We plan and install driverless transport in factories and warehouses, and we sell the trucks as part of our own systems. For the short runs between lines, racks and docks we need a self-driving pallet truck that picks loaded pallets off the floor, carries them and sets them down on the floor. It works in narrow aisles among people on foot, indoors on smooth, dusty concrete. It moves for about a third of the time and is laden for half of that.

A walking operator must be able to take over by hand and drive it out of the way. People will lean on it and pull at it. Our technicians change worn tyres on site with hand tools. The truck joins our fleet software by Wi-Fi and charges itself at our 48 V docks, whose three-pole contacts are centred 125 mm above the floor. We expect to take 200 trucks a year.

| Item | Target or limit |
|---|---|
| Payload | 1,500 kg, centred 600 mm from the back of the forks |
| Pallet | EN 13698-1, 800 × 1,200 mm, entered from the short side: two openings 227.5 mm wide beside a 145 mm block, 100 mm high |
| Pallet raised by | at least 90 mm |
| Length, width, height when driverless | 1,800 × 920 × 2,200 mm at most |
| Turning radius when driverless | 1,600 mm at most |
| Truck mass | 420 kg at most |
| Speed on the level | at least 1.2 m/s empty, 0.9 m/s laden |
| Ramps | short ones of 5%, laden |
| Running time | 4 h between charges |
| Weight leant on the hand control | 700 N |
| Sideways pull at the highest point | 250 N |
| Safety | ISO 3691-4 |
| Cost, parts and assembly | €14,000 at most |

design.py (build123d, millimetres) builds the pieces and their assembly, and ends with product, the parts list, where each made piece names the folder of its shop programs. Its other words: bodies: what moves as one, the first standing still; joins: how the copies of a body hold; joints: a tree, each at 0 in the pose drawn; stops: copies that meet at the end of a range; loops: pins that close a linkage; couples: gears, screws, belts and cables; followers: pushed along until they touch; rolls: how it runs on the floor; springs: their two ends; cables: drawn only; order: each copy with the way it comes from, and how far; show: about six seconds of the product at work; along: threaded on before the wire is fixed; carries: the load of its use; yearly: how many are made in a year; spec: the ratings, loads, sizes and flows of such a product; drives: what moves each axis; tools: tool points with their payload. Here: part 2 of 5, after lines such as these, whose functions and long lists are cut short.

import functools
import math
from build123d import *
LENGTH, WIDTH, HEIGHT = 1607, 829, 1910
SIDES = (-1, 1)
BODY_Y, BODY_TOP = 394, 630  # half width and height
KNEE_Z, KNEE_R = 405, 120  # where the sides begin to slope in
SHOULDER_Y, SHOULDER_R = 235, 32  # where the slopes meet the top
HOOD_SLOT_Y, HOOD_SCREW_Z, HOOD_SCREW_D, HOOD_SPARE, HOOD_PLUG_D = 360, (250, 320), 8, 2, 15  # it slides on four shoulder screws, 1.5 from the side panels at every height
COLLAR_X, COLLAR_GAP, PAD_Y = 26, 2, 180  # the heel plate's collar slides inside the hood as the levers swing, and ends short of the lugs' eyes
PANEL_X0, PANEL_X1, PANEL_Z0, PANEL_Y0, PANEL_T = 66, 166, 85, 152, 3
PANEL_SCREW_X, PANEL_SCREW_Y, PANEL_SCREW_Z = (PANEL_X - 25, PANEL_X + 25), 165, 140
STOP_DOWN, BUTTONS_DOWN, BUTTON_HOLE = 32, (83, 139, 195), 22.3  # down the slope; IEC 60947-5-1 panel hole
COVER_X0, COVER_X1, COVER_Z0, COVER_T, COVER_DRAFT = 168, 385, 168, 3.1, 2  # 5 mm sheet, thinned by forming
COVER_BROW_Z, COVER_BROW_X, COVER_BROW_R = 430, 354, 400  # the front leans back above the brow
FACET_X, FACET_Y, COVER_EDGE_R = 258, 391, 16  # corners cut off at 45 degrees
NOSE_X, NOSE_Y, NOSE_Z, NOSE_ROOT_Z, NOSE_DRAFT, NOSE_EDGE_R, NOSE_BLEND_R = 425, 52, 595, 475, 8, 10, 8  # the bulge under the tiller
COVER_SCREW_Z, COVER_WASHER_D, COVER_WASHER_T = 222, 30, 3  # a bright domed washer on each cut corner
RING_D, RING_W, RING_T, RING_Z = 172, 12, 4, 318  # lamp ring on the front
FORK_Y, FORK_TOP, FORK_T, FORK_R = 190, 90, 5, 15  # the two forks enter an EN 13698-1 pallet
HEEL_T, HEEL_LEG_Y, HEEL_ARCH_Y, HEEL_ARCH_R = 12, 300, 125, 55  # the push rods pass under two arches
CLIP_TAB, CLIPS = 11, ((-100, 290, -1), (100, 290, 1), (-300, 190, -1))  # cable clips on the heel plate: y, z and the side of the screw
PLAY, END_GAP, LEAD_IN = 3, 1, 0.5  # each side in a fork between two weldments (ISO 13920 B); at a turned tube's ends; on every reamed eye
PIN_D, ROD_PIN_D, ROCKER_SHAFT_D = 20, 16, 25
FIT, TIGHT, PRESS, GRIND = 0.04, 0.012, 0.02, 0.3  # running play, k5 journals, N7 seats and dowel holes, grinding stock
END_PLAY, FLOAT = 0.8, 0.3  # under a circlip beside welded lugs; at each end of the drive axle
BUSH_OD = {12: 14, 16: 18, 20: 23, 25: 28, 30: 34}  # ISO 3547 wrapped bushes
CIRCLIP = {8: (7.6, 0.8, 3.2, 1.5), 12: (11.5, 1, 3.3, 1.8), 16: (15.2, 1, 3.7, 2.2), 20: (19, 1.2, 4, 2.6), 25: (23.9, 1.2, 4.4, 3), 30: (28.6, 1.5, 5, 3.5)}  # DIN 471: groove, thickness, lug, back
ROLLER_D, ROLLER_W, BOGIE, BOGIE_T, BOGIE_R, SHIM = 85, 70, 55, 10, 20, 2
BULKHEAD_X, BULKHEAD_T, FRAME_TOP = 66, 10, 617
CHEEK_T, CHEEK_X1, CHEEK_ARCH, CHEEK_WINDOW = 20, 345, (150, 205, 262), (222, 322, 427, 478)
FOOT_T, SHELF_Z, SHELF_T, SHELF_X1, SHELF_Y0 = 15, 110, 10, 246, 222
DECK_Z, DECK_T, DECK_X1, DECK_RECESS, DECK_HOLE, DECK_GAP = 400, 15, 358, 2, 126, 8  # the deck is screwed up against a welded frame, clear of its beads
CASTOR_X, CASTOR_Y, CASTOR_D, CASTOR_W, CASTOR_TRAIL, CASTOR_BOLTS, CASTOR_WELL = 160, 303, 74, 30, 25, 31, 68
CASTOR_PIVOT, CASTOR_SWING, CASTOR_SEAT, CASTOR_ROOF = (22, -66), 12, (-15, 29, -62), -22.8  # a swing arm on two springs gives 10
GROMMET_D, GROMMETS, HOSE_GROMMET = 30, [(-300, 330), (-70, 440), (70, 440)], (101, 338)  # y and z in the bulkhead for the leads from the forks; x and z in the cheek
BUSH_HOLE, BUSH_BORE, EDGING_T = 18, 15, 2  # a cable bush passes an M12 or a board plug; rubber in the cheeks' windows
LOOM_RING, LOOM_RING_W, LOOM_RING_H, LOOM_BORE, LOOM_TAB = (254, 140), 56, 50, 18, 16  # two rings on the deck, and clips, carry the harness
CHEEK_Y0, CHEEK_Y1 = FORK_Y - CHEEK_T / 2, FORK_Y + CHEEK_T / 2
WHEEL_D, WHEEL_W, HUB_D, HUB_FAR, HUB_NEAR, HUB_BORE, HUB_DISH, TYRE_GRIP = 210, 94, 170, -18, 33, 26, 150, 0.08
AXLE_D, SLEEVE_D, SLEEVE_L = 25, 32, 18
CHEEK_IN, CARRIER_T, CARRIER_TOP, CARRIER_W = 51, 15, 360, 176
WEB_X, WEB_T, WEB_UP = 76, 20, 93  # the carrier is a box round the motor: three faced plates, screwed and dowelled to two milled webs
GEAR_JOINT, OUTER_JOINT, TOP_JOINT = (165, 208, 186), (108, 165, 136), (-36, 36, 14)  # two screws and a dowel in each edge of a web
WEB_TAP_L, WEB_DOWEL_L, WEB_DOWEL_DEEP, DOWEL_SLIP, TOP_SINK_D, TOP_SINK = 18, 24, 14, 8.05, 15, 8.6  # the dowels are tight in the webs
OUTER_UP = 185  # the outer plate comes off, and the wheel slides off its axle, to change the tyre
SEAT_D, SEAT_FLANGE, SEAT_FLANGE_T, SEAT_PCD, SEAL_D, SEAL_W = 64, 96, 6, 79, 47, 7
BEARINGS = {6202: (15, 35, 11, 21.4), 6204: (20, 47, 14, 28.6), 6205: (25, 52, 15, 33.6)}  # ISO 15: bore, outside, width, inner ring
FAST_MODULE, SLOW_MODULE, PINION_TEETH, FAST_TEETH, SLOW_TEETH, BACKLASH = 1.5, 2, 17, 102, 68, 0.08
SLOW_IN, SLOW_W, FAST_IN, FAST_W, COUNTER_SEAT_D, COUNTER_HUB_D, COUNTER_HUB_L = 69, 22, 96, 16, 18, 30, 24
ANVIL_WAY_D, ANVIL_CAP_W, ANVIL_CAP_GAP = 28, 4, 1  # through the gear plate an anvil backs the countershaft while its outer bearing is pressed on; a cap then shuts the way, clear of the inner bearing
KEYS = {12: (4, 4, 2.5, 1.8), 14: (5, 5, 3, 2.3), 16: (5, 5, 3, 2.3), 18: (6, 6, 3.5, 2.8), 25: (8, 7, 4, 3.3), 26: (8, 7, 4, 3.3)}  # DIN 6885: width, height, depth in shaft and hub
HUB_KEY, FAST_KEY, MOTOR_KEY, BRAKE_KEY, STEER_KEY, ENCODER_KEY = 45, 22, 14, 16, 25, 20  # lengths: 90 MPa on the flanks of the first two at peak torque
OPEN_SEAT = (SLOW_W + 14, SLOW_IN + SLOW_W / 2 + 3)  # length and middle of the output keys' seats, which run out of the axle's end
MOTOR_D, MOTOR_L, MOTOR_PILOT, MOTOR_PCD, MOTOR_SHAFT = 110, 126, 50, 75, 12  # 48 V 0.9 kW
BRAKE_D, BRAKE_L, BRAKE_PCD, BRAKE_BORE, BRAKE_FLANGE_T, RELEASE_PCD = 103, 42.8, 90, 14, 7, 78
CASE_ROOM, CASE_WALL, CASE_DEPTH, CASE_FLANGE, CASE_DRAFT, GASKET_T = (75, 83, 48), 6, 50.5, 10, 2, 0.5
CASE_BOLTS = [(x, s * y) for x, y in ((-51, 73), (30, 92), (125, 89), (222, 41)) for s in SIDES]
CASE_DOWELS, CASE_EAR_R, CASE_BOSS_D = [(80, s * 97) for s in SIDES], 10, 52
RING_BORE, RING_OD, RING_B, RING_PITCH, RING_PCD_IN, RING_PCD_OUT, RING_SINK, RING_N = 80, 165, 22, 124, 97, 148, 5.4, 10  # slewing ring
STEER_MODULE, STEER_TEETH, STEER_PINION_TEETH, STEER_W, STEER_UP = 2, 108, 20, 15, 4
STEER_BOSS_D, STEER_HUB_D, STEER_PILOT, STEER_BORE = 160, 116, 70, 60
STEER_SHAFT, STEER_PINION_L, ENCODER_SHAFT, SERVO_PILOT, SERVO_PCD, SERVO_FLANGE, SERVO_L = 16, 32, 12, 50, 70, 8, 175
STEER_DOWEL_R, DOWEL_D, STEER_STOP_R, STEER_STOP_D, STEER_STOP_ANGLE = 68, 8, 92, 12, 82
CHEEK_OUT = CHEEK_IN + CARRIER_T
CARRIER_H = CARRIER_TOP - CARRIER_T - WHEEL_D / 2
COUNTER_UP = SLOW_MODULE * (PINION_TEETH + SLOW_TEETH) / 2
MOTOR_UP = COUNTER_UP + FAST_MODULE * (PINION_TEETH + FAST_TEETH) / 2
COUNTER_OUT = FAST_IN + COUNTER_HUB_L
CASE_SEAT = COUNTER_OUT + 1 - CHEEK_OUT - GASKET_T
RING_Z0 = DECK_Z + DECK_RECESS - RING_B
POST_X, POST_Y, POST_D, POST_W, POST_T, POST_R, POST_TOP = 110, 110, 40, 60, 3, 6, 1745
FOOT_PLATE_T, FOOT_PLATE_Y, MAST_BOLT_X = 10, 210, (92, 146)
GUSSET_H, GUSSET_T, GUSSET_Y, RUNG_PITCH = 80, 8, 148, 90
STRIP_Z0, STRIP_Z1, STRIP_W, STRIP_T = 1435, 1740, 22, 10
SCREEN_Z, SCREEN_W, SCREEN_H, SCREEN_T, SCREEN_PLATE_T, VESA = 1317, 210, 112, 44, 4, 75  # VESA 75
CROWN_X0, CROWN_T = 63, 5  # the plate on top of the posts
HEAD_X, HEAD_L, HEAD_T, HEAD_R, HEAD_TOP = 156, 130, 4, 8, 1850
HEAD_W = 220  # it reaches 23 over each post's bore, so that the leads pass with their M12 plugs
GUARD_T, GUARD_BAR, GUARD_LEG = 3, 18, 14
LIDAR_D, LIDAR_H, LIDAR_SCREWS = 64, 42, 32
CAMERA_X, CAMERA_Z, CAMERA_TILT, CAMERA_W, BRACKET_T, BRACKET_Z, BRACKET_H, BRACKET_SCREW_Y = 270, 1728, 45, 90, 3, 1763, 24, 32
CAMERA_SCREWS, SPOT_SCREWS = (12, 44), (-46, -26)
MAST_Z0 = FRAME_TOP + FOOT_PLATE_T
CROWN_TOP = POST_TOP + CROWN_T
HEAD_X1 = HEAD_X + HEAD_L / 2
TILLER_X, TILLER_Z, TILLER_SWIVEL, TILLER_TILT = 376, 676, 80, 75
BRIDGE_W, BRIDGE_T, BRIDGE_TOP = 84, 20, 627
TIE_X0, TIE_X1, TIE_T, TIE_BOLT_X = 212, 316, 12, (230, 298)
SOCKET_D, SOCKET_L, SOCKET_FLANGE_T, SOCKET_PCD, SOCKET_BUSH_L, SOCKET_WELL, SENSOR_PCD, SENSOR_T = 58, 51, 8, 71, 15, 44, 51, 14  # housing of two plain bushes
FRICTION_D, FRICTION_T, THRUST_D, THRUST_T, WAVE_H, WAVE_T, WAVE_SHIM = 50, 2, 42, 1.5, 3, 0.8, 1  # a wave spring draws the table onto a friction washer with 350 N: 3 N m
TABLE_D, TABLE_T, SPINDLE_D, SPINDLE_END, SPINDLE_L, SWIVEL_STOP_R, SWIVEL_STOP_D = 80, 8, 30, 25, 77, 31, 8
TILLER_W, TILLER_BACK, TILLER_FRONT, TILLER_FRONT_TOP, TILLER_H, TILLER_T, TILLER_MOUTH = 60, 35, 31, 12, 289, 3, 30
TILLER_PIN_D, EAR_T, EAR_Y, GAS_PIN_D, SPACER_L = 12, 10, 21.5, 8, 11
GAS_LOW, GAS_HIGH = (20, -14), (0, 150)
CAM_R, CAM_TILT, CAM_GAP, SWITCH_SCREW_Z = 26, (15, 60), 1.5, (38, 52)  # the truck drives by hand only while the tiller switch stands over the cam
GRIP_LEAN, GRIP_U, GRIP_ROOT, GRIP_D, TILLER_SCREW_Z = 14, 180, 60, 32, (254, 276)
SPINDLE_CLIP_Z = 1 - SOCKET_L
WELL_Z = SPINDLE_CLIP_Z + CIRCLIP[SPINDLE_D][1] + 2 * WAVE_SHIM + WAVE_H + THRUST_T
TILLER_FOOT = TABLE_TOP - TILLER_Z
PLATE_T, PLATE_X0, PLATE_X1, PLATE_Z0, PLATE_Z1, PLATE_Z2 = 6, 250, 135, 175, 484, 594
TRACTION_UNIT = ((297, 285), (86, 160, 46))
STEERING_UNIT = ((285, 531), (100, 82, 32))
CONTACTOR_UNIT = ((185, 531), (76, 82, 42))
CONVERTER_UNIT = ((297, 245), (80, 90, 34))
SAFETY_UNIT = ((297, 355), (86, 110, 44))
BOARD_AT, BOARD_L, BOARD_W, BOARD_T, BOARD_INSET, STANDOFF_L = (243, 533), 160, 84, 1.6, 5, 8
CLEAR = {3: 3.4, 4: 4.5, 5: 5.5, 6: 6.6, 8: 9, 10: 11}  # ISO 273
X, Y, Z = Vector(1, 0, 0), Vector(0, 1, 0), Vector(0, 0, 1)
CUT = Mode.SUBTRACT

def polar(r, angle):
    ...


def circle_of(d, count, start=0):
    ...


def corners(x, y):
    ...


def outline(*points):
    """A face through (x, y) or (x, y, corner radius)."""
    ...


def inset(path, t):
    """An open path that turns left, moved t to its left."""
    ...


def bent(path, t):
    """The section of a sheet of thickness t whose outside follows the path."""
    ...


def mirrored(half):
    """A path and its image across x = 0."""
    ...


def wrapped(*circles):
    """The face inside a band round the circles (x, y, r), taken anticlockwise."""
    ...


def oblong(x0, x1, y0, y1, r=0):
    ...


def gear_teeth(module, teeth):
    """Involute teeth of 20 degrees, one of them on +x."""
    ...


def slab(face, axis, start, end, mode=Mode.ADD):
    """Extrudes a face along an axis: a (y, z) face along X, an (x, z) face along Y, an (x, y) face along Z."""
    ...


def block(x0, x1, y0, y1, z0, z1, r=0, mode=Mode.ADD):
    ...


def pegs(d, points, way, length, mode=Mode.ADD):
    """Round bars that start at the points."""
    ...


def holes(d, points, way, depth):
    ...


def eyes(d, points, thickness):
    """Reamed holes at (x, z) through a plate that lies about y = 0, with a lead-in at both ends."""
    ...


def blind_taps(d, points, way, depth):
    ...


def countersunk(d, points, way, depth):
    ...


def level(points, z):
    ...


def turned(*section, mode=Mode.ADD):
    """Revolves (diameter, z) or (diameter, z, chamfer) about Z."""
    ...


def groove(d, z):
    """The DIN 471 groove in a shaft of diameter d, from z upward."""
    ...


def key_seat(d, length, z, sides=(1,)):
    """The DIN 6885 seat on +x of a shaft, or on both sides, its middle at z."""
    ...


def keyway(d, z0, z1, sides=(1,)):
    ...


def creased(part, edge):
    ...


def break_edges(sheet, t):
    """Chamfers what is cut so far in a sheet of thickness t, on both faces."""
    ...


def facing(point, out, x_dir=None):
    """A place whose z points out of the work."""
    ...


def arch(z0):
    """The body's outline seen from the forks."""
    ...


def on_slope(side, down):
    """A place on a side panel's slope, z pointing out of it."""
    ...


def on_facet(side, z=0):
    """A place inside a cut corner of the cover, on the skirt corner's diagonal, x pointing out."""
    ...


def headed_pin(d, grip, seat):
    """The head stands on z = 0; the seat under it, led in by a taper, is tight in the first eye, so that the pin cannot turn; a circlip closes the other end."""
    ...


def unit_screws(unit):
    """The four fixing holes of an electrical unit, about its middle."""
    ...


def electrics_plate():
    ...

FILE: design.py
def make_power_plate():
    with BuildPart() as plate:
        add(electrics_plate())
        for unit in (TRACTION_UNIT, STEERING_UNIT, CONTACTOR_UNIT):
            holes(4, [(unit[0][0] + x, -PLATE_T / 2, unit[0][1] + z) for x, z in unit_screws(unit)], Y, PLATE_T)
    return plate.part


def board_screws():
    return corners(BOARD_L / 2 - BOARD_INSET, BOARD_W / 2 - BOARD_INSET)


def make_logic_plate():
    with BuildPart() as plate:
        add(electrics_plate())
        for unit in (CONVERTER_UNIT, SAFETY_UNIT):
            holes(4, [(unit[0][0] + x, -PLATE_T / 2, unit[0][1] + z) for x, z in unit_screws(unit)], Y, PLATE_T)
        holes(3, [(BOARD_AT[0] + x, -PLATE_T / 2, BOARD_AT[1] + z) for x, z in board_screws()], Y, PLATE_T)
    return plate.part


def make_interface_board():
    with BuildPart() as board:
        block(-BOARD_L / 2, BOARD_L / 2, -BOARD_W / 2, BOARD_W / 2, 0, BOARD_T)
        holes(3.2, level(board_screws(), 0), Z, BOARD_T)
    return board.part


# ---------------------------------------------------------------- covers

def side_panel(buttons, brushed):
    with BuildPart() as panel:
        slab(bent([*arch(PANEL_Z0)[:3], (PANEL_Y0, BODY_TOP)], PANEL_T), X, PANEL_X0, PANEL_X1)
        if brushed:
            break_edges(panel, PANEL_T)
        holes(CLEAR[5], [(x, BODY_Y, PANEL_SCREW_Z) for x in PANEL_SCREW_X], -Y, PANEL_T)
        holes(CLEAR[5], [(x, PANEL_SCREW_Y, BODY_TOP) for x in PANEL_SCREW_X], -Z, PANEL_T)
        with Locations(*[on_slope(1, down) for down in (STOP_DOWN, *buttons)]):
            Cylinder(BUTTON_HOLE / 2, 4 * PANEL_T, mode=CUT)
    return panel.part


def make_button_panel(brushed=True):
    return side_panel(BUTTONS_DOWN, brushed)


def make_key_panel(brushed=True):  # the far side
    return side_panel(BUTTONS_DOWN, brushed)


def cover_body(wall, back=COVER_X0, low=COVER_Z0):
    """The cover's shape, less a wall, from x = back and z = low."""
    lean, top = math.radians(COVER_DRAFT), (COVER_X0, 0, BODY_TOP)
    drafted = lambda out: Vector(out).normalized() * math.cos(lean) + X * math.sin(lean)

    def shave(point, out):
        split(bisect_by=Plane(Vector(point) - Vector(out).normalized() * wall, z_dir=out), keep=Keep.BOTTOM)

    with BuildPart() as body:
        front = inset([(COVER_X1, low), (COVER_X1, COVER_BROW_Z, COVER_BROW_R), (2 * COVER_BROW_X - COVER_X1, 2 * BODY_TOP - COVER_BROW_Z)], wall)
        slab(outline(*front, (back, front[-1][1]), (back, low)), Y, -WIDTH, WIDTH)
        shave(top, drafted(Z))
        for s in SIDES:
            shave((COVER_X0, s * BODY_Y, KNEE_Z), drafted(Y * s))
            shave((COVER_X0, s * BODY_Y, KNEE_Z), drafted((0, s * (BODY_TOP - KNEE_Z), BODY_Y - SHOULDER_Y)))
        for z, r in ((KNEE_Z, KNEE_R), (BODY_TOP, SHOULDER_R)):
            fillet(body.edges().filter_by(GeomType.LINE).filter_by(lambda e: abs(e.tangent_at().X) > 0.99 and abs(e.center().Z - z) < 20), r - wall)
        for s in SIDES:
            shave((FACET_X, s * FACET_Y, 0), (1, s, 0))
        smooth = lambda e: abs(e.tangent_at().Y) > 0.999 and e.center().Z < NOSE_Z
        fillet(body.edges().filter_by(lambda e: e.bounding_box().min.X > FACET_X - 20 and e.center().Z > low + 1 and not smooth(e)), COVER_EDGE_R - wall)
    with BuildPart() as nose:
        side = inset([(COVER_BROW_X, NOSE_ROOT_Z - 50), (NOSE_X, NOSE_Z, 60), (NOSE_X, BODY_TOP + 20)], wall)
        slab(outline(*side, (FACET_X, BODY_TOP + 20), (FACET_X, side[0][1])), Y, -2 * NOSE_Y, 2 * NOSE_Y)
        shave(top, drafted(Z))
        for s in SIDES:
            shave((NOSE_X, s * NOSE_Y, 0), polar(1, s * (90 - NOSE_DRAFT)))
        fillet(nose.edges().filter_by(lambda e: e.bounding_box().max.X > COVER_X1 and e.center().Z < BODY_TOP - 15 and abs(e.center().Y) > 1), COVER_EDGE_R - wall)
        fillet(nose.edges().filter_by(lambda e: e.bounding_box().max.X > COVER_X1 and e.bounding_box().min.Z > BODY_TOP - 15), NOSE_EDGE_R - wall)
        add(body.part)
        fillet(nose.edges().filter_by(lambda e: e.center().X > COVER_BROW_X - 15 and abs(e.center().Y) < 2 * NOSE_Y and creased(nose.part, e) and e.center().Z > low + 1), NOSE_BLEND_R + wall)
    return nose.part


def make_front_cover():
    w = BRIDGE_W / 2 + 1
    with BuildPart() as cover:
        add(cover_body(0))
        add(cover_body(COVER_T, COVER_X0 - 5, COVER_Z0 - 5), mode=CUT)
        slab(outline((COVER_X0 - 5, -w), (TILLER_X + w, -w, w), (TILLER_X + w, w, w), (COVER_X0 - 5, w)), Z, FRAME_TOP - 8, BODY_TOP + 5, CUT)  # it slides on round the tiller bridge
        for s in SIDES:
            spot = on_facet(s, COVER_SCREW_Z)
            holes(CLEAR[5], [spot.position], spot.x_axis.direction, COVER_T)
        holes(10, [(COVER_X1, (RING_D - RING_W) / 2, RING_Z)], -X, COVER_T)  # for the lamp's lead and its 8 mm snap plug
    return cover.part


# ---------------------------------------------------------------- drive unit: x up from the axle, z toward the gearbox

def seat_holes(face, way):
    holes(SEAT_D, [(0, 0, face)], way, CARRIER_T)
    holes(SEAT_FLANGE + 1, [(0, 0, face)], way, SEAT_FLANGE_T)
    holes(6, level(circle_of(SEAT_PCD, 4, 45), face), way, CARRIER_T)


def web_screws(joint):
    """Where a plate is screwed to the two webs: along their edges, and across them."""
    return [(along, s * WEB_X) for s in SIDES for along in joint[:2]]


def web_dowels(joint):
    return [(joint[2], s * WEB_X) for s in SIDES]


def on_top(points):
    """On the carrier's top the webs' edges run along y."""
    return [(x, y) for y, x in points]


def web_holes(screws, dowels):
    holes(CLEAR[8], level(screws, 0), -Z, CARRIER_T)
    holes(DOWEL_SLIP, level(dowels, 0), -Z, CARRIER_T)


def make_gear_plate():
    bore, outside, width, ring = BEARINGS[6202]
    with BuildPart() as plate:
        half = [(-86, 48, 30), (-48, 100, 30), (COUNTER_UP, 112, 60), (CARRIER_H - 60, CARRIER_W / 2, 60), (CARRIER_H - END_GAP, CARRIER_W / 2, 4)]
        slab(outline(*half, *[(p[0], -p[1], *p[2:]) for p in half[::-1]]), Z, -CARRIER_T, 0)
        seat_holes(0, -Z)
        holes(outside, [(COUNTER_UP, 0, 0)], -Z, width)
        holes(ANVIL_WAY_D, [(COUNTER_UP, 0, 0)], -Z, CARRIER_T)
        holes(MOTOR_PILOT, [(MOTOR_UP, 0, 0)], -Z, CARRIER_T)
        holes(CLEAR[6], [(MOTOR_UP + x, y, 0) for x, y in circle_of(MOTOR_PCD, 4, 45)], -Z, CARRIER_T)
        holes(6, level(CASE_BOLTS, 0), -Z, CARRIER_T)
        holes(6 - PRESS, level(CASE_DOWELS, 0), -Z, CARRIER_T)
        web_holes(web_screws(GEAR_JOINT), web_dowels(GEAR_JOINT))
    return plate.part


def make_outer_plate():
    w, r = CARRIER_W / 2, MOTOR_D / 2 + 4
    with BuildPart() as plate:
        slab(outline((-66, -w, 70), (OUTER_UP, -w, 6), (OUTER_UP, -r, 6), (MOTOR_UP - r, -r, r), (MOTOR_UP - r, r, r), (OUTER_UP, r, 6), (OUTER_UP, w, 6), (-66, w, 70)), Z, -CARRIER_T, 0)
        seat_holes(0, -Z)
        web_holes(web_screws(OUTER_JOINT), web_dowels(OUTER_JOINT))
    return plate.part


def make_carrier_top():
    with BuildPart() as plate:
        block(-CARRIER_W / 2 - 8, CARRIER_W / 2 + 8, -CHEEK_OUT - 9, CHEEK_OUT + 9, -CARRIER_T, 0, 10)
        Hole(STEER_PILOT / 2)
        holes(5, level(circle_of(RING_PCD_IN, RING_N), 0), -Z, CARRIER_T)
        holes(DOWEL_D - PRESS, [(STEER_DOWEL_R, 0, 0)], -Z, CARRIER_T)
        web_holes(on_top(web_screws(TOP_JOINT)), on_top(web_dowels(TOP_JOINT)))
        holes(TOP_SINK_D, level(on_top(web_screws(TOP_JOINT)), 0), -Z, TOP_SINK)  # the heads lie under the steering gear
    return plate.part


def web_edges():
    """Each edge of a web that a plate lies on: the way out of it, and the mouths of its two threads and its dowel hole."""
    return [(-Y, [(0, -CHEEK_IN, up) for up in GEAR_JOINT]), (Y, [(0, CHEEK_IN, up) for up in OUTER_JOINT]), (Z, [(0, y, CARRIER_H) for y in TOP_JOINT])]


def make_carrier_web():
    """z counts up from the axle."""
    with BuildPart() as web:
        block(-WEB_T / 2, WEB_T / 2, -CHEEK_IN, CHEEK_IN, WEB_UP, CARRIER_H)
        for out, mouths in web_edges():
            blind_taps(8, mouths[:2], -out, WEB_TAP_L)
            holes(DOWEL_D - PRESS, mouths[2:], -out, WEB_DOWEL_DEEP)
    return web.part


def make_bearing_seat():
    _, outside, width, _ = BEARINGS[6205]
    end = -CARRIER_T - width
    with BuildPart() as seat:
        turned((SEAL_D, 0, 0.5), (SEAT_FLANGE, 0, 0.5), (SEAT_FLANGE, -SEAT_FLANGE_T), (SEAT_D - FIT, -SEAT_FLANGE_T), (SEAT_D - FIT, end, 1), (outside, end, 0.5), (outside, FLOAT - CARRIER_T), (SEAL_D, FLOAT - CARRIER_T))
        countersunk(6, level(circle_of(SEAT_PCD, 4, 45), 0), -Z, SEAT_FLANGE_T)
    return seat.part


def make_wheel_hub():
    w = WHEEL_W / 2
    with BuildPart() as hub:
        turned((HUB_BORE, HUB_FAR, 0.5), (HUB_DISH - 20, HUB_FAR), (HUB_DISH, HUB_FAR - 10), (HUB_DISH, -w, 1), (HUB_D + TYRE_GRIP, -w, 1), (HUB_D + TYRE_GRIP, w, 1), (HUB_DISH, w, 1),
               (HUB_DISH, HUB_NEAR + 10), (HUB_DISH - 20, HUB_NEAR), (HUB_BORE, HUB_NEAR, 0.5))  # the tyre's seat is knurled
        keyway(HUB_BORE, HUB_FAR, HUB_NEAR, SIDES)
    return hub.part


def make_drive_axle():
    """Only the two journals are tight; the hub slides on over the far one, up to the collar."""
    far, near, collar = -CHEEK_IN, SLOW_IN + SLOW_W, CHEEK_IN - BEARINGS[6205][2]
    journal, hub = AXLE_D + TIGHT, HUB_BORE - PRESS
    with BuildPart() as axle:
        turned((0, far - 4), (journal, far - 4, 0.8), (journal, -collar), (AXLE_D, -collar), (AXLE_D, HUB_FAR), (hub, HUB_FAR + 1), (hub, HUB_NEAR), (SLEEVE_D, HUB_NEAR), (SLEEVE_D, collar),
               (journal, collar), (journal, CHEEK_IN), (AXLE_D, CHEEK_IN), (AXLE_D, near + 4, 0.8), (0, near + 4))
        groove(AXLE_D, far - 1.4)
        groove(AXLE_D, near + FLOAT)
        key_seat(HUB_BORE, HUB_KEY, (HUB_FAR + HUB_NEAR) / 2, SIDES)
        key_seat(AXLE_D, *OPEN_SEAT, SIDES)
    return axle.part


def make_spacer_sleeve():
    with BuildPart() as sleeve:
        turned((AXLE_D + FIT, 0, 0.3), (SLEEVE_D, 0, 0.5), (SLEEVE_D, SLEEVE_L, 0.5), (AXLE_D + FIT, SLEEVE_L, 0.3))
    return sleeve.part


def keyed_gear(module, teeth, width, bore, sides, hub=None):
    """A hub is (diameter, length over all)."""
    length = hub[1] if hub else width
    with BuildPart() as gear:
        slab(gear_teeth(module, teeth), Z, 0, width)
        if hub:
            turned((0, 0), (hub[0], 0), (*hub, 0.5), (0, length))
        turned((0, 0), (bore + 1, 0), (bore, 0.5), (bore, length - 0.5), (bore + 1, length), (0, length), mode=CUT)
        keyway(bore, 0, length, sides)
    return gear.part


def make_output_gear():
    return keyed_gear(SLOW_MODULE, SLOW_TEETH, SLOW_W, AXLE_D, SIDES)


def make_counter_gear():
    return keyed_gear(FAST_MODULE, FAST_TEETH, FAST_W, COUNTER_SEAT_D, SIDES, (COUNTER_HUB_D, COUNTER_HUB_L))


def make_motor_pinion():
    return keyed_gear(FAST_MODULE, PINION_TEETH, FAST_W, MOTOR_SHAFT, (1,))


def make_countershaft():
    bore, width = BEARINGS[6202][0] + TIGHT, BEARINGS[6202][2]
    inner, teeth, outer = CHEEK_OUT - width, SLOW_IN - 1, COUNTER_OUT
    with BuildPart() as shaft:
        turned((0, inner), (bore, inner, 0.6), (bore, CHEEK_OUT), (20, CHEEK_OUT), (20, FAST_IN), (COUNTER_SEAT_D, FAST_IN), (COUNTER_SEAT_D, outer, 0.3), (bore, outer), (bore, outer + 1 + width, 0.6), (0, outer + 1 + width))
        slab(gear_teeth(SLOW_MODULE, PINION_TEETH), Z, teeth, FAST_IN)
        key_seat(COUNTER_SEAT_D, FAST_KEY, FAST_IN + COUNTER_HUB_L / 2, SIDES)
    return shaft.part


def case_plan(grow):
    axle, counter, motor = [r + grow for r in CASE_ROOM]
    return wrapped((0, 0, axle), (COUNTER_UP, 0, counter), (MOTOR_UP, 0, motor), (COUNTER_UP, 0, counter))


def case_flange():
    with BuildSketch() as flange:
        add(case_plan(CASE_WALL + 4))
        plain = flange.vertices()
        with Locations(*CASE_BOLTS, *CASE_DOWELS):
            Circle(CASE_EAR_R)
        rim = case_plan(CASE_WALL + 4).outer_wire()
        fillet([v for v in flange.vertices() if rim.distance_to(v) < 0.01 and min(v.distance_to(p) for p in plain) > 0.01], 4)
    return flange.sketch


def case_room():
    with BuildPart() as room:
        extrude(case_plan(0), CASE_DEPTH, taper=CASE_DRAFT)
        fillet(room.edges().group_by(Axis.Z)[-1], 4)
    return room.part


def case_outside():
    top, boss_top = CASE_DEPTH + CASE_WALL, CASE_SEAT + BEARINGS[6202][2] + 7
    with BuildPart() as case:
        extrude(case_plan(CASE_WALL), top, taper=CASE_DRAFT)
        fillet(case.edges().group_by(Axis.Z)[-1], 8)
        extrude(case_flange(), CASE_FLANGE, taper=CASE_DRAFT)
        ledge = case.faces().filter_by(Plane.XY).sort_by(Axis.Z)[1]
        fillet(ledge.inner_wires()[0].edges(), 2.5)
        with Locations((COUNTER_UP, 0, top)):
            Cone(CASE_BOSS_D / 2 + 2, CASE_BOSS_D / 2 - 1, boss_top - top, align=(Align.CENTER, Align.CENTER, Align.MIN))
        for angle, reach in ((0, 120), (60, 70), (120, 70), (180, 145), (240, 70), (300, 70)):  # ribs
            with BuildSketch(Plane.XY.offset(top - 1)) as rib, Locations(Pos(COUNTER_UP, 0) * Rot(0, 0, angle) * Pos(reach / 2 + 10, 0)):
                SlotOverall(reach - 20, 7)
            extrude(rib.sketch, 5, taper=10)
        roof = case.faces().filter_by(Plane.XY).sort_by(Axis.Z)[2]
        fillet(roof.inner_wires()[0].edges(), 2.5)
    return case.part


def make_gear_case():
    _, outside, width, _ = BEARINGS[6202]
    with BuildPart() as case:
        add(case_outside())
        add(case_room(), mode=CUT)
        holes(outside, [(COUNTER_UP, 0, CASE_DEPTH)], Z, CASE_SEAT + width - CASE_DEPTH)  # the counter gear's hub runs in this bore; the cast roof stands 5 off the gear
        holes(outside - 6, [(COUNTER_UP, 0, CASE_SEAT)], Z, width + 1)
        holes(CLEAR[6], level(CASE_BOLTS, 0), Z, CASE_FLANGE)
        holes(6.05, level(CASE_DOWELS, 0), Z, CASE_FLANGE)
    return case.part


def make_case_gasket():
    with BuildPart() as gasket:
        extrude(case_flange(), GASKET_T)
        extrude(case_plan(0), GASKET_T, mode=CUT)
        holes(CLEAR[6], level(CASE_BOLTS + CASE_DOWELS, 0), Z, GASKET_T)
    return gasket.part


def make_steering_gear():
    hub = RING_Z0 - CARRIER_TOP
    with BuildPart() as gear:
        slab(gear_teeth(STEER_MODULE, STEER_TEETH), Z, STEER_UP, STEER_UP + STEER_W)
        turned((0, -4), (STEER_PILOT - FIT, -4, 0.8), (STEER_PILOT - FIT, 0), (STEER_BOSS_D, 0, 0.5), (STEER_BOSS_D, STEER_UP), (STEER_HUB_D, STEER_UP), (STEER_HUB_D, hub, 0.5),
               (RING_BORE - FIT, hub), (RING_BORE - FIT, hub + 5, 0.8), (0, hub + 5))
        turned((0, -4), (STEER_BORE + 3, -4), (STEER_BORE, -2.5), (STEER_BORE, hub + 3.5), (STEER_BORE + 3, hub + 5), (0, hub + 5), mode=CUT)
        holes(CLEAR[5], level(circle_of(RING_PCD_IN, RING_N), 0), Z, hub)
        holes(DOWEL_SLIP, [(STEER_DOWEL_R, 0, 0)], Z, hub)
        holes(STEER_STOP_D - PRESS, [(-STEER_STOP_R, 0, 0)], Z, hub)
    return gear.part


def make_steering_pinion():
    return keyed_gear(STEER_MODULE, STEER_PINION_TEETH, STEER_W + 2, STEER_SHAFT, (1,), (30, STEER_PINION_L))


def make_encoder_pinion():
    return keyed_gear(STEER_MODULE, STEER_PINION_TEETH, STEER_W + 2, ENCODER_SHAFT, (1,), (30, STEER_PINION_L))


# ---------------------------------------------------------------- mast

def make_mast_foot(brushed=True):
    with BuildPart() as plate:
        block(PANEL_X0, PANEL_X1, -FOOT_PLATE_Y, FOOT_PLATE_Y, -FOOT_PLATE_T, 0, 4)
        if brushed:
            break_edges(plate, FOOT_PLATE_T)
        holes(30, [(POST_X, s * (POST_Y - 10), 0) for s in SIDES], -Z, FOOT_PLATE_T)
        countersunk(10, [(x, s * FORK_Y, 0) for x in MAST_BOLT_X for s in SIDES], -Z, FOOT_PLATE_T)
        holes(5, [(x, s * PANEL_SCREW_Y, 0) for x in PANEL_SCREW_X for s in SIDES], -Z, FOOT_PLATE_T)
    return plate.part

def box_tube(depth, width, wall, r, z0, z1):
    block(-depth / 2, depth / 2, -width / 2, width / 2, z0, z1, r)
    block(wall - depth / 2, depth / 2 - wall, wall - width / 2, width / 2 - wall, z0, z1, r - wall, CUT)


def strip_screws():
    return STRIP_Z0 + 8, STRIP_Z1 - 8


def make_mast_post():
    with BuildPart() as post:
        box_tube(POST_D, POST_W, POST_T, POST_R, MAST_Z0, POST_TOP)
        holes(3, [(0, POST_W / 2, z) for z in strip_screws()], -Y, POST_T)
        holes(BUSH_BORE, [(0, POST_W / 2, STRIP_Z0 + 30)], -Y, POST_T)
        holes(20, [(0, -POST_W / 2, SCREEN_Z)], Y, POST_T)
    return post.part


def make_mast_rung():
    with BuildPart() as rung:
        box_tube(POST_D, POST_W, POST_T, POST_R, POST_W / 2 - POST_Y, POST_Y - POST_W / 2)
        holes(20, [(POST_D / 2, 0, 0)], -X, POST_T)
    return rung.part


def make_mast_gusset():
    with BuildPart() as plate:
        slab(outline(*mirrored([(GUSSET_Y, 0), (GUSSET_Y, GUSSET_H, 8)])), X, -GUSSET_T / 2, GUSSET_T / 2)
    return plate.part


def make_screen_plate():
    with BuildPart() as plate:
        slab(oblong(-SCREEN_W / 2, SCREEN_W / 2, -SCREEN_H / 2, SCREEN_H / 2, 8), X, 0, SCREEN_PLATE_T)
        holes(CLEAR[4], [(0, y, z) for y, z in corners(VESA / 2, VESA / 2)], X, SCREEN_PLATE_T)
        holes(20, [(0, 0, 0)], X, SCREEN_PLATE_T)
    return plate.part


def make_crown_plate():
    y, inside = POST_Y + POST_W / 2, HEAD_W / 2 - HEAD_T
    with BuildPart() as plate:
        block(CROWN_X0, HEAD_X1, -y, y, 0, CROWN_T, 8)
        for s in SIDES:
            block(POST_X - 13, POST_X + 15, *sorted((s * (POST_Y - POST_W / 2 + POST_T), s * inside)), 0, CROWN_T, 4, CUT)
        holes(BUSH_HOLE, [(HEAD_X1 - BUSH_HOLE, 0, 0)], Z, CROWN_T)
    return plate.part


def make_head_box():
    with BuildPart() as box:
        box_tube(HEAD_L, HEAD_W, HEAD_T, HEAD_R, CROWN_TOP, HEAD_TOP - CROWN_T)
        holes(4, [(HEAD_L / 2, s * BRACKET_SCREW_Y, BRACKET_Z) for s in SIDES], -X, HEAD_T)
        holes(BUSH_HOLE, [(HEAD_L / 2, 0, BRACKET_Z)], -X, HEAD_T)
    return box.part


def make_head_lid():
    with BuildPart() as lid:
        block(-HEAD_L / 2, HEAD_L / 2, -HEAD_W / 2, HEAD_W / 2, -CROWN_T, 0, HEAD_R)
        Hole(LIDAR_D / 2 + 2)
        holes(4, level(corners(LIDAR_SCREWS, LIDAR_SCREWS), 0), -Z, CROWN_T)
    return lid.part


def make_lidar_guard():
    w, h = HEAD_L / 2, HEIGHT - HEAD_TOP
    with BuildPart() as guard:
        slab(bent(mirrored([(w, 0), (w, h, 2 * GUARD_T)]), GUARD_T), X, -w, w)
        block(12 - w, w - 12, 16 - w, w - 16, 0, h, 6, CUT)
        slab(outline(*mirrored([(w - GUARD_LEG, 0), (w - GUARD_LEG, h - GUARD_BAR, 4)])), Y, -w, w, CUT)
    return guard.part


def tilted(along, out=0):
    """An (x, z) point of the camera bracket."""
    (ux, uz), (nx, nz) = polar(along, CAMERA_TILT), polar(out, CAMERA_TILT - 90)
    return CAMERA_X + ux + nx, CAMERA_Z + uz + nz


def make_camera_bracket():
    y, root, z0, z1 = CAMERA_W / 2 + BRACKET_T, HEAD_X1 + 2 * BRACKET_T, BRACKET_Z - BRACKET_H / 2, BRACKET_Z + BRACKET_H / 2
    arm = outline((root, z0), (root + 26, z0, 5), (*tilted(-56, -12), 8), (*tilted(-56, 14), 8), (*tilted(56, 14), 8), (*tilted(56, -14), 8), (root + 30, z1 - 12, 10), (root + 12, z1, 10), (root, z1))
    with BuildPart() as bracket:
        slab(bent([(root, y), (HEAD_X1, y, 2 * BRACKET_T), (HEAD_X1, -y, 2 * BRACKET_T), (root, -y)], BRACKET_T), Z, z0, z1)
        for s in SIDES:
            slab(arm, Y, *sorted((s * y, s * (y - BRACKET_T))))
        holes(CLEAR[4], [(x, -y, z) for x, z in map(tilted, CAMERA_SCREWS + SPOT_SCREWS)], Y, 2 * y)
        holes(CLEAR[4], [(HEAD_X1, s * BRACKET_SCREW_Y, BRACKET_Z) for s in SIDES], X, BRACKET_T)
        holes(BUSH_HOLE, [(HEAD_X1, 0, BRACKET_Z)], X, BRACKET_T)
    return bracket.part


# ---------------------------------------------------------------- tiller

def make_tie_bar():
    with BuildPart() as bar:
        block(TIE_X0, TIE_X1, -CHEEK_Y1 - 8, CHEEK_Y1 + 8, -TIE_T, 0, 4)
        countersunk(10, [(x, s * FORK_Y, 0) for x in TIE_BOLT_X for s in SIDES], -Z, TIE_T)
    return bar.part


def make_tiller_bridge():
    w = BRIDGE_W / 2
    with BuildPart() as bridge:
        slab(outline((COVER_X0 - TILLER_X, -w), (w, -w, w), (w, w, w), (COVER_X0 - TILLER_X, w)), Z, 0, BRIDGE_T)
        Hole(SOCKET_D / 2 + 0.2)
        holes(5, level(circle_of(SOCKET_PCD, 4, 45), 0), Z, BRIDGE_T)
    return bridge.part


def make_tiller_socket():
    seat, recess, top = BUSH_OD[SPINDLE_D], FRICTION_D + 0.4, 1 - FRICTION_T
    high, low = top - SOCKET_BUSH_L, WELL_Z + SOCKET_BUSH_L
    with BuildPart() as socket:
        turned((recess, 0), (BRIDGE_W, 0, 0.5), (BRIDGE_W, -SOCKET_FLANGE_T), (SOCKET_D, -SOCKET_FLANGE_T), (SOCKET_D, -SOCKET_L, 0.8), (SOCKET_WELL, -SOCKET_L, 0.5), (SOCKET_WELL, WELL_Z),
               (seat, WELL_Z, 0.5), (seat, low), (SPINDLE_D + 1, low), (SPINDLE_D + 1, high), (seat, high), (seat, top, 0.5), (recess, top))
        countersunk(5, level(circle_of(SOCKET_PCD, 4, 45), 0), -Z, SOCKET_FLANGE_T)
        holes(SWIVEL_STOP_D - PRESS, [(-SWIVEL_STOP_R, 0, 0)], -Z, SOCKET_FLANGE_T)
        with Locations(facing((-SWIVEL_STOP_R, 0, -SOCKET_FLANGE_T), -Z)):  # the drill's point
            Cone(SWIVEL_STOP_D / 2 - 0.15, 0, 2.3, align=(Align.CENTER, Align.CENTER, Align.MIN), mode=CUT)
        blind_taps(3, level(circle_of(SENSOR_PCD, 2, 90), -SOCKET_L), Z, 8)
    return socket.part


def swivel_groove():
    return CenterArc((0, 0), SWIVEL_STOP_R, 180 - TILLER_SWIVEL, 2 * TILLER_SWIVEL)


def make_tiller_spindle():
    with BuildPart() as spindle:
        turned((BUSH_HOLE, TABLE_T + 1, 1), (TABLE_D, TABLE_T + 1, 0.5), (TABLE_D, 1), (SPINDLE_D - FIT, 1), (SPINDLE_D - FIT, -SOCKET_L - 2, 0.8), (SPINDLE_END, -SOCKET_L - 2),
               (SPINDLE_END, -SPINDLE_L, 0.8), (BUSH_HOLE, -SPINDLE_L, 1))
        groove(SPINDLE_D, SPINDLE_CLIP_Z)
        with BuildSketch(Plane.XY.offset(1)):  # the stop pin runs here
            SlotArc(swivel_groove(), SWIVEL_STOP_D + 0.4)
        extrude(amount=4, mode=CUT)
    return spindle.part


def swung(x, z, angle=TILLER_TILT):
    """Where a point of the tiller arm lies when the arm is pulled down."""
    return polar(math.hypot(x, z), math.degrees(math.atan2(z, x)) - angle)


def make_tiller_ear():
    rake = math.degrees(math.atan2(TILLER_FRONT - TILLER_FRONT_TOP, TILLER_H - TILLER_MOUTH))
    lip, edge = Vector(*swung(TILLER_FRONT, TILLER_MOUTH)), Vector(*polar(1, rake - TILLER_TILT))  # the arm's front plate lands on this edge
    toe, brow = lip + edge * ((TILLER_FOOT - lip.Y) / edge.Y), lip - edge * 2
    end, start = [90 - tilt for tilt in CAM_TILT]
    with BuildPart() as ear:
        slab(outline((-22, TILLER_FOOT), (toe.X, toe.Y), (brow.X, brow.Y), (12, 16, 14), (-15, 16, 14)), Y, -EAR_T / 2, EAR_T / 2)
        slab(outline((0, 0), polar(CAM_R, start), (*polar(CAM_R / math.cos(math.radians(end - start) / 2), (start + end) / 2), CAM_R), polar(CAM_R, end)), Y, -EAR_T / 2, EAR_T / 2)  # cam
        eyes(BUSH_OD[TILLER_PIN_D], [(0, 0)], EAR_T)
        holes(GAS_PIN_D - PRESS, [(GAS_LOW[0], -EAR_T / 2, GAS_LOW[1])], Y, EAR_T)
    return ear.part


def make_tiller_arm(brushed=True):
    w, back, r = TILLER_W / 2, -TILLER_BACK, TILLER_FRONT
    with BuildPart() as arm:
        slab(bent([(r, w), (back, w, 2 * TILLER_T), (back, -w, 2 * TILLER_T), (r, -w)], TILLER_T), Z, TILLER_FOOT, TILLER_H)
        slab(outline((back, TILLER_FOOT), (back + 8, TILLER_FOOT), (back + 11, -r), (r, -r, r), (r, TILLER_MOUTH), (TILLER_FRONT_TOP, TILLER_H), (back, TILLER_H)), Y, -w, w, Mode.INTERSECT)
        if brushed:
            break_edges(arm, TILLER_T)
        holes(TILLER_PIN_D, [(0, -w, 0)], Y, TILLER_W)
        holes(GAS_PIN_D, [(GAS_HIGH[0], -w, GAS_HIGH[1])], Y, TILLER_W)
        holes(CLEAR[6], [(back, 0, z) for z in TILLER_SCREW_Z], X, TILLER_T)
        holes(CLEAR[3], [(0, w, z) for z in SWITCH_SCREW_Z], -Y, TILLER_T)
    return arm.part


def make_tiller_front():
    with BuildPart() as plate:
        block(0, math.hypot(TILLER_FRONT - TILLER_FRONT_TOP, TILLER_H - TILLER_MOUTH) - 0.3, -TILLER_W / 2, TILLER_W / 2, 0, TILLER_T)
    return plate.part


def make_tiller_pin():
    return headed_pin(TILLER_PIN_D, TILLER_W, TILLER_T)


def make_spring_pin():
    return headed_pin(GAS_PIN_D, TILLER_W, TILLER_T)


def make_spring_spacer():
    with BuildPart() as spacer:
        turned((GAS_PIN_D + 0.3, 0), (14, 0, 0.3), (14, SPACER_L - 0.2, 0.3), (GAS_PIN_D + 0.3, SPACER_L - 0.2))
    return spacer.part


# ---------------------------------------------------------------- standard parts

SOCKET_KEY = {3: 2.5, 4: 3, 5: 4, 6: 5, 8: 6, 10: 8}


def screw_socket(across, z, depth):
    slab(outline(*circle_of(across / math.cos(math.pi / 6), 6)), Z, z - depth, z, CUT)


@functools.cache
def make_cap_screw(d, length):  # ISO 4762
    head = {3: 5.5, 4: 7, 5: 8.5, 6: 10, 8: 13, 10: 16}[d]
    with BuildPart() as screw:
        turned((0, -length), (d, -length, 0.1 * d), (d, 0), (head, 0), (head, d, 0.1 * d), (0, d))
        screw_socket(SOCKET_KEY[d], d, 0.55 * d)
    return screw.part


@functools.cache
def make_button_screw(d, length):  # ISO 7380
    head, high = {3: 5.7, 4: 7.6, 5: 9.5, 6: 10.5}[d], 0.55 * d
    with BuildPart() as screw:
        revolve(Plane.XZ * outline((0, -length), (0.4 * d, -length), (d / 2, 0.1 * d - length), (d / 2, 0), (head / 2, 0), (head / 2, high, 0.8 * high), (0, high)), Axis.Z)
        screw_socket(SOCKET_KEY[d] * 0.8, high, 0.6 * high)
    return screw.part


@functools.cache
def make_sunk_screw(d, length):  # ISO 10642
    with BuildPart() as screw:
        turned((0, -length), (d, -length, 0.1 * d), (d, -0.62 * d), (2.24 * d, 0), (0, 0))
        screw_socket(SOCKET_KEY[d] * 0.8, 0, 0.4 * d)
    return screw.part


@functools.cache
def make_set_screw(d, length):  # ISO 4026
    with BuildPart() as screw:
        turned((0, -length), (d, -length, 0.15 * d), (d, 0, 0.1 * d), (0, 0))
        screw_socket(d / 2, 0, d / 2)
    return screw.part


@functools.cache
def make_dowel(d, length):  # ISO 2338 and ISO 8734
    with BuildPart() as dowel:
        turned((0, 0), (d, 0, 0.1 * d), (d, length, 0.1 * d), (0, length))
    return dowel.part


@functools.cache
def make_nut(d, across, high):
    with BuildPart() as nut:
        slab(outline(*circle_of(across / math.cos(math.pi / 6), 6)), Z, 0, high)
        Hole(d / 2)
    return nut.part


@functools.cache
def make_ring(bore, outside, high):
    with BuildPart() as ring:
        turned((bore, 0), (outside, 0), (outside, high), (bore, high))
    return ring.part


@functools.cache
def make_circlip(d):  # DIN 471
    floor, t, lug, back = CIRCLIP[d]
    with BuildPart() as clip:
        with BuildSketch():
            with Locations((0, 0.2 * back)):
                Circle(floor / 2 + 0.8 * back)
            with Locations((0, -floor / 2 - lug / 2 + 0.6)):
                RectangleRounded(0.2 * d + 2 * lug, lug + 1.2, 1)
            Circle(floor / 2, mode=CUT)
            Rectangle(0.2 * d, d, align=(Align.CENTER, Align.MAX), mode=CUT)
            with Locations(*[(s * (0.1 * d + lug / 2), -floor / 2 - lug / 2 + 0.3) for s in SIDES]):
                Circle(0.2 * lug, mode=CUT)
        extrude(amount=t)
    return clip.part


@functools.cache
def make_bush(d, length):  # ISO 3547
    with BuildPart() as bush:
        turned((d, -length / 2, 0.2), (BUSH_OD[d], -length / 2, 0.4), (BUSH_OD[d], length / 2, 0.4), (d, length / 2, 0.2))
    return bush.part


def make_flanged_bush():
    with BuildPart() as bush:
        turned((PIN_D, -BOGIE_T), (BUSH_OD[PIN_D], -BOGIE_T, 0.4), (BUSH_OD[PIN_D], 0), (30, 0), (30, 1.5), (PIN_D, 1.5, 0.3))
    return bush.part


def make_inner_ring(number):
    bore, _, width, ring = BEARINGS[number]
    return make_ring(bore, ring, width)


@functools.cache
def make_outer_ring(number):
    _, outside, width, ring = BEARINGS[number]
    with BuildPart() as race:
        turned((ring + 0.6, 0), (outside, 0, 0.3), (outside, width, 0.3), (ring + 0.6, width))
    return race.part


@functools.cache
def make_key(d, length, form="A"):  # DIN 6885, placed as it lies in its shaft
    w, high, depth, _ = KEYS[d]
    with BuildPart() as key:
        slab(oblong(-w / 2, w / 2, -length / 2, length / 2, w / 2 if form == "A" else 0), X, d / 2 - depth, d / 2 - depth + high)
    return key.part


def make_shaft_seal():  # DIN 3760 A
    with BuildPart() as seal:
        turned((SLEEVE_D + 3, 0), (SEAL_D, 0, 0.6), (SEAL_D, SEAL_W, 0.6), (SEAL_D - 4, SEAL_W), (SEAL_D - 4, 2), (SLEEVE_D + 4.5, 2), (SLEEVE_D + 5, 6.5), (SLEEVE_D + 3, 6.5), (SLEEVE_D, 5), (SLEEVE_D + 3, 2))
    return seal.part


def make_wave_spring():
    """Three waves, which stand 0.2 into the shim on each side."""
    middle = (WAVE_H - WAVE_T) / 2
    rim = lambda d: Edge.make_spline([Vector(*polar(d / 2, a), middle + (middle + 0.2) * math.cos(math.radians(3 * a))) for a in range(0, 360, 15)], periodic=True)
    with BuildPart() as washer:
        extrude(Face.make_surface_from_curves(rim(SPINDLE_D + 0.5), rim(THRUST_D - 3)), amount=WAVE_T, dir=Z)
    return washer.part


def make_end_cap(d, width):
    with BuildPart() as cap:
        turned((0, width), (d, width, 0.6), (d, 0, 0.6), (d - 4, 0), (d - 4, width - 2), (0, width - 2))
    return cap.part


def make_cable_bush():
    with BuildPart() as bush:
        turned((BUSH_BORE, 1, 0.4), (BUSH_HOLE + 3, 1, 0.3), (BUSH_HOLE + 3, 0), (BUSH_HOLE, 0), (BUSH_HOLE, -7, 0.4), (BUSH_BORE, -7, 0.4))
    return bush.part


def make_window_edging():
    x0, x1, z0, z1 = CHEEK_WINDOW
    ring = lambda grow: oblong(x0 - grow, x1 + grow, z0 - grow, z1 + grow, 12 + grow)
    with BuildPart() as edging:
        slab(ring(0), Y, -CHEEK_T / 2 - EDGING_T, CHEEK_T / 2 + EDGING_T)
        for s in SIDES:
            slab(ring(EDGING_T), Y, *sorted((s * CHEEK_T / 2, s * (CHEEK_T / 2 + EDGING_T))))
        slab(ring(-EDGING_T), Y, -CHEEK_T, CHEEK_T, CUT)
    return edging.part


def make_loom_ring():
    w = LOOM_RING_W / 2
    with BuildPart() as ring:
        slab(oblong(-w - 3, w + 3, 0, LOOM_RING_H + 6, 7), Y, -6, 6)
        slab(oblong(-w, w, 3, LOOM_RING_H + 3, 4), Y, -6, 6, CUT)
        block(-8, 8, 0, LOOM_TAB + 7, 0, 2)
        holes(CLEAR[5], [(0, LOOM_TAB, 0)], Z, 2)
    return ring.part


def make_loom_clip():
    r = LOOM_BORE / 2 + 1.5
    with BuildPart() as clip:
        block(0, LOOM_TAB + 6, -6, 6, 0, 2)
        pegs(2 * r - 0.2, [(0, -6, r)], Y, 12)
        holes(LOOM_BORE, [(0, -6, r)], Y, 12)
        holes(CLEAR[5], [(LOOM_TAB, 0, 0)], Z, 2)
    return clip.part


def make_shoulder_screw():  # ISO 7379; the shoulder stands on z = 0
    with BuildPart() as screw:
        turned((0, -9.5), (6, -9.5, 0.6), (6, 0), (HOOD_SCREW_D, 0), (HOOD_SCREW_D, 4), (13, 4), (13, 9.5, 0.6), (0, 9.5))
        screw_socket(4, 9.5, 3.3)
    return screw.part


def make_hole_plug():
    with BuildPart() as plug:
        turned((0, 0), (HOOD_PLUG_D, 0), (HOOD_PLUG_D, -10, 0.8), (HOOD_PLUG_D - 4, -10), (HOOD_PLUG_D - 4, -2), (0, -2))
    return plug.part


def make_cover_washer():
    r, t = COVER_WASHER_D / 2, COVER_WASHER_T
    with BuildPart() as washer:
        revolve(Plane.XZ * outline((2.65, 0), (r, 0), (r, 1), (0.6 * r, t, 15), (2.65, t)), Axis.Z)
    return washer.part


def make_slide_pad():
    with BuildPart() as pad:
        block(HEEL_T + 1, COLLAR_X - 1, -20, 20, -COLLAR_GAP, 0, 3)
    return pad.part


def make_grommet():
    with BuildPart() as grommet:
        turned((GROMMET_D - 5, 1.5, 0.6), (GROMMET_D + 6, 1.5, 0.4), (GROMMET_D + 6, 0), (GROMMET_D, 0), (GROMMET_D, -BULKHEAD_T, 0.5), (GROMMET_D - 5, -BULKHEAD_T, 0.6))
    return grommet.part


def make_cable_clip():
    with BuildPart() as clip:
        block(0, CLIP_TAB + 6, -5, 5, 0, 2)
        pegs(7.8, [(0, -5, 4)], Y, 10)
        holes(4.4, [(0, -5, 4)], Y, 10)
        holes(CLEAR[4], [(CLIP_TAB, 0, 0)], Z, 2)
    return clip.part


def make_standoff():
    with BuildPart() as post:
        slab(outline(*circle_of(6.3, 6)), Z, 0, STANDOFF_L)
        pegs(3, [(0, 0, 0)], -Z, 5)
        holes(3, [(0, 0, STANDOFF_L)], -Z, 6)
    return post.part


# ---------------------------------------------------------------- wheels, motors and hydraulics, as sold

def make_load_roller():
    outside, width = BEARINGS[6204][1] - PRESS, BEARINGS[6204][2]
    w = ROLLER_W / 2
    with BuildPart() as roller:
        turned((outside, -w, 0.5), (ROLLER_D, -w, 3), (ROLLER_D, w, 3), (outside, w, 0.5), (outside, w - width), (outside - 7, w - width), (outside - 7, width - w), (outside, width - w))
    return roller.part


def make_drive_tyre():
    w = WHEEL_W / 2
    with BuildPart() as tyre:
        revolve(Plane.XZ * outline((HUB_D / 2, -w), (WHEEL_D / 2, 2 - w, 8), (WHEEL_D / 2, w - 2, 8), (HUB_D / 2, w)), Axis.Z)
    return tyre.part


def make_castor_plate():
    with BuildPart() as plate:
        block(-42, 42, -42, 42, -4, 0, 8)
        turned((0, -4), (48, -4), (48, -14, 2), (14, -14), (14, -23), (22, -23), (22, -26), (0, -26))  # race and king pin
        holes(CLEAR[8], level(corners(CASTOR_BOLTS, CASTOR_BOLTS), 0), -Z, 4)
    return plate.part


def castor_stop(side, angle):
    """The middle of the pin that the arm's tail meets, above or below it."""
    x, z = swung(18, side * 11, angle)
    return CASTOR_PIVOT[0] + x, CASTOR_PIVOT[1] + z


def spring_seats(z):
    return [(CASTOR_SEAT[0], s * CASTOR_SEAT[1], z) for s in SIDES]


def make_castor_fork():
    w = CASTOR_W / 2 + 5.2
    with BuildPart() as fork:
        block(-24, 24, -38, 38, CASTOR_ROOF, -14.2, 6)
        for s in SIDES:
            slab(outline((0, CASTOR_ROOF), (18, CASTOR_ROOF), (46, -48, 6), (46, -87, 6), (10, -87, 8)), Y, *sorted((s * w, s * 24)))
        holes(14.2, [(0, 0, 0)], -Z, 23)
        pegs(10, [(CASTOR_PIVOT[0], -w, CASTOR_PIVOT[1])], Y, 2 * w)
        pegs(6, [(x, -w, z) for x, z in (castor_stop(1, 0), castor_stop(-1, CASTOR_SWING))], Y, 2 * w)
        pegs(10, spring_seats(CASTOR_ROOF), -Z, 4)
    return fork.part


def make_castor_arm():
    (x, z), w, seat = CASTOR_PIVOT, CASTOR_W / 2 + 1, CASTOR_SEAT[2]
    with BuildPart() as arm:
        for s in SIDES:
            slab(outline((x + 22, z + 8, 2), (-36, z + 8, 6), (-36, z - 18, 10), (-14, z - 18, 10), (12, z - 8, 10), (x + 22, z - 8, 2)), Y, *sorted((s * w, s * (w + 4))))
            block(-24, -6, *sorted((s * w, s * 38)), seat - 4, seat)
        pegs(10, [(-CASTOR_TRAIL, -w, CASTOR_D / 2 - SHELF_Z)], Y, 2 * w)
        holes(10.2, [(x, -w - 4, z)], Y, 2 * w + 8)
        pegs(10, spring_seats(seat), Z, 4)
    return arm.part


def make_castor_wheel():
    w = CASTOR_W / 2
    with BuildPart() as wheel:
        revolve(Plane.XZ * outline((5.1, -w - 0.8), (12, -w - 0.8), (12, -w), (CASTOR_D / 2, -w, 5), (CASTOR_D / 2, w, 5), (12, w), (12, w + 0.8), (5.1, w + 0.8)), Axis.Z)
    return wheel.part


def make_traction_stator():
    """The flange is on z = 0, the leads leave at +x."""
    with BuildPart() as motor:
        turned((0, 5), (MOTOR_PILOT - FIT, 5, 0.6), (MOTOR_PILOT - FIT, 0), (MOTOR_D, 0, 1), (MOTOR_D, -16), (MOTOR_D - 4, -16), (MOTOR_D - 4, 22 - MOTOR_L), (MOTOR_D, 22 - MOTOR_L), (MOTOR_D, -MOTOR_L, 1), (0, -MOTOR_L))
        block(MOTOR_D / 2 - 8, MOTOR_D / 2 + 7, -14, 14, -CHEEK_IN - 26, 26 - CHEEK_IN, 3)  # terminal box
        turned((0, 5), (17.2, 5), (17.2, -20), (58, -20), (58, 26 - MOTOR_L), (17.2, 26 - MOTOR_L), (17.2, -MOTOR_L), (0, -MOTOR_L), mode=CUT)
        holes(6, level(circle_of(MOTOR_PCD, 4, 45), 0), -Z, 14)
        holes(5, level(circle_of(BRAKE_PCD, 3, 60), -MOTOR_L), Z, 15)
    return motor.part


def make_traction_rotor():
    seat, end, hub = FAST_IN - CHEEK_IN, FAST_IN + FAST_W - CHEEK_IN, -MOTOR_L - BRAKE_FLANGE_T
    with BuildPart() as rotor:
        turned((0, end + 3), (MOTOR_SHAFT, end + 3, 0.5), (MOTOR_SHAFT, seat), (17, seat), (17, -20.2), (56, -20.2), (56, 26.2 - MOTOR_L), (17, 26.2 - MOTOR_L), (17, hub), (BRAKE_BORE, hub), (BRAKE_BORE, hub - 22, 0.5), (0, hub - 22))
        groove(MOTOR_SHAFT, end + 0.1)
        key_seat(MOTOR_SHAFT, MOTOR_KEY, seat + FAST_W / 2)
        key_seat(BRAKE_BORE, BRAKE_KEY, hub - 10)
    return rotor.part


def make_brake_flange():
    """The steel face that the disc runs on, between it and the motor's housing."""
    with BuildPart() as flange:
        turned((31, -BRAKE_FLANGE_T), (BRAKE_D, -BRAKE_FLANGE_T, 0.5), (BRAKE_D, 0, 0.5), (31, 0))
        holes(5.3, level(circle_of(BRAKE_PCD, 3, 60), 0), -Z, BRAKE_FLANGE_T)
    return flange.part


def make_brake_coil():
    screws = level(circle_of(BRAKE_PCD, 3, 60), 0)
    with BuildPart() as body:
        turned((31, 7.2), (BRAKE_D - 1, 7.2), (BRAKE_D - 1, 13), (BRAKE_D, 13), (BRAKE_D, BRAKE_L, 1), (64, BRAKE_L), (64, BRAKE_L - 1), (31, BRAKE_L - 1))  # armature plate and coil
        pegs(9, screws, Z, 8)
        holes(5.3, screws, Z, BRAKE_L)
        for x, y in circle_of(RELEASE_PCD, 2, 90):  # release screws, backed off; drawn up with a spanner, they free the wheel of a dead truck
            pegs(5, [(x, y, BRAKE_L)], Z, 1.5)
            slab(Pos(x, y) * outline(*circle_of(9.2, 6)), Z, BRAKE_L + 1.5, BRAKE_L + 5)
    return body.part


def make_brake_disc():
    with BuildPart() as disc:
        turned((BRAKE_BORE, 0.1), (79, 0.1), (79, 7.1), (30, 7.1), (30, 20), (BRAKE_BORE, 20))
        keyway(BRAKE_BORE, 0, 20)
    return disc.part


def make_slewing_outer():
    p, h, c = RING_PITCH + 0.5, 6.2, RING_B / 2
    with BuildPart() as ring:
        turned((p, 0), (RING_OD, 0, 1), (RING_OD, RING_B, 1), (p, RING_B), (p, c + h), (p + 2 * h, c), (p, c - h))
        holes(CLEAR[5], level(circle_of(RING_PCD_OUT, RING_N), 0), Z, RING_B)
        holes(9.5, level(circle_of(RING_PCD_OUT, RING_N), 0), Z, RING_SINK)
    return ring.part


def make_slewing_inner():
    p, h, c = RING_PITCH, 6.2, RING_B / 2
    with BuildPart() as ring:
        turned((RING_BORE, 0, 1), (p - 0.5, 0), (p - 0.5, c - h), (p, c - h), (p + 2 * h, c), (p, c + h), (p - 0.5, c + h), (p - 0.5, RING_B), (RING_BORE, RING_B, 1))
        holes(CLEAR[5], level(circle_of(RING_PCD_IN, RING_N), 0), Z, RING_B)
        holes(9.5, level(circle_of(RING_PCD_IN, RING_N), RING_B), -Z, RING_SINK)
    return ring.part


def servo_flange(shaft):
    """Square flange on z = 0 with a pilot through the deck, and the room for a shaft."""
    block(-30, 30, -30, 30, 0, SERVO_FLANGE, 4)
    turned((0, 0), (SERVO_PILOT - FIT, 0), (SERVO_PILOT - FIT, -DECK_T, 0.8), (0, -DECK_T))
    holes(CLEAR[5], level(circle_of(SERVO_PCD, 4, 45), 0), Z, SERVO_FLANGE)
    turned((0, -DECK_T), (shaft + 0.2, -DECK_T), (shaft + 0.2, -6), (shaft + 8, -6), (shaft + 8, 2), (0, 2), mode=CUT)


def make_steering_servo():
    with BuildPart() as motor:
        turned((0, 4), (59, 4), (59, 72, 1), (54, 72), (54, 78), (58, 78), (58, SERVO_L - 28), (54, SERVO_L - 28), (54, SERVO_L, 3), (0, SERVO_L))  # reducer, motor, encoder
        servo_flange(STEER_SHAFT + 4)
        pegs(16, [(-26, 0, 125)], -X, 14)
    return motor.part
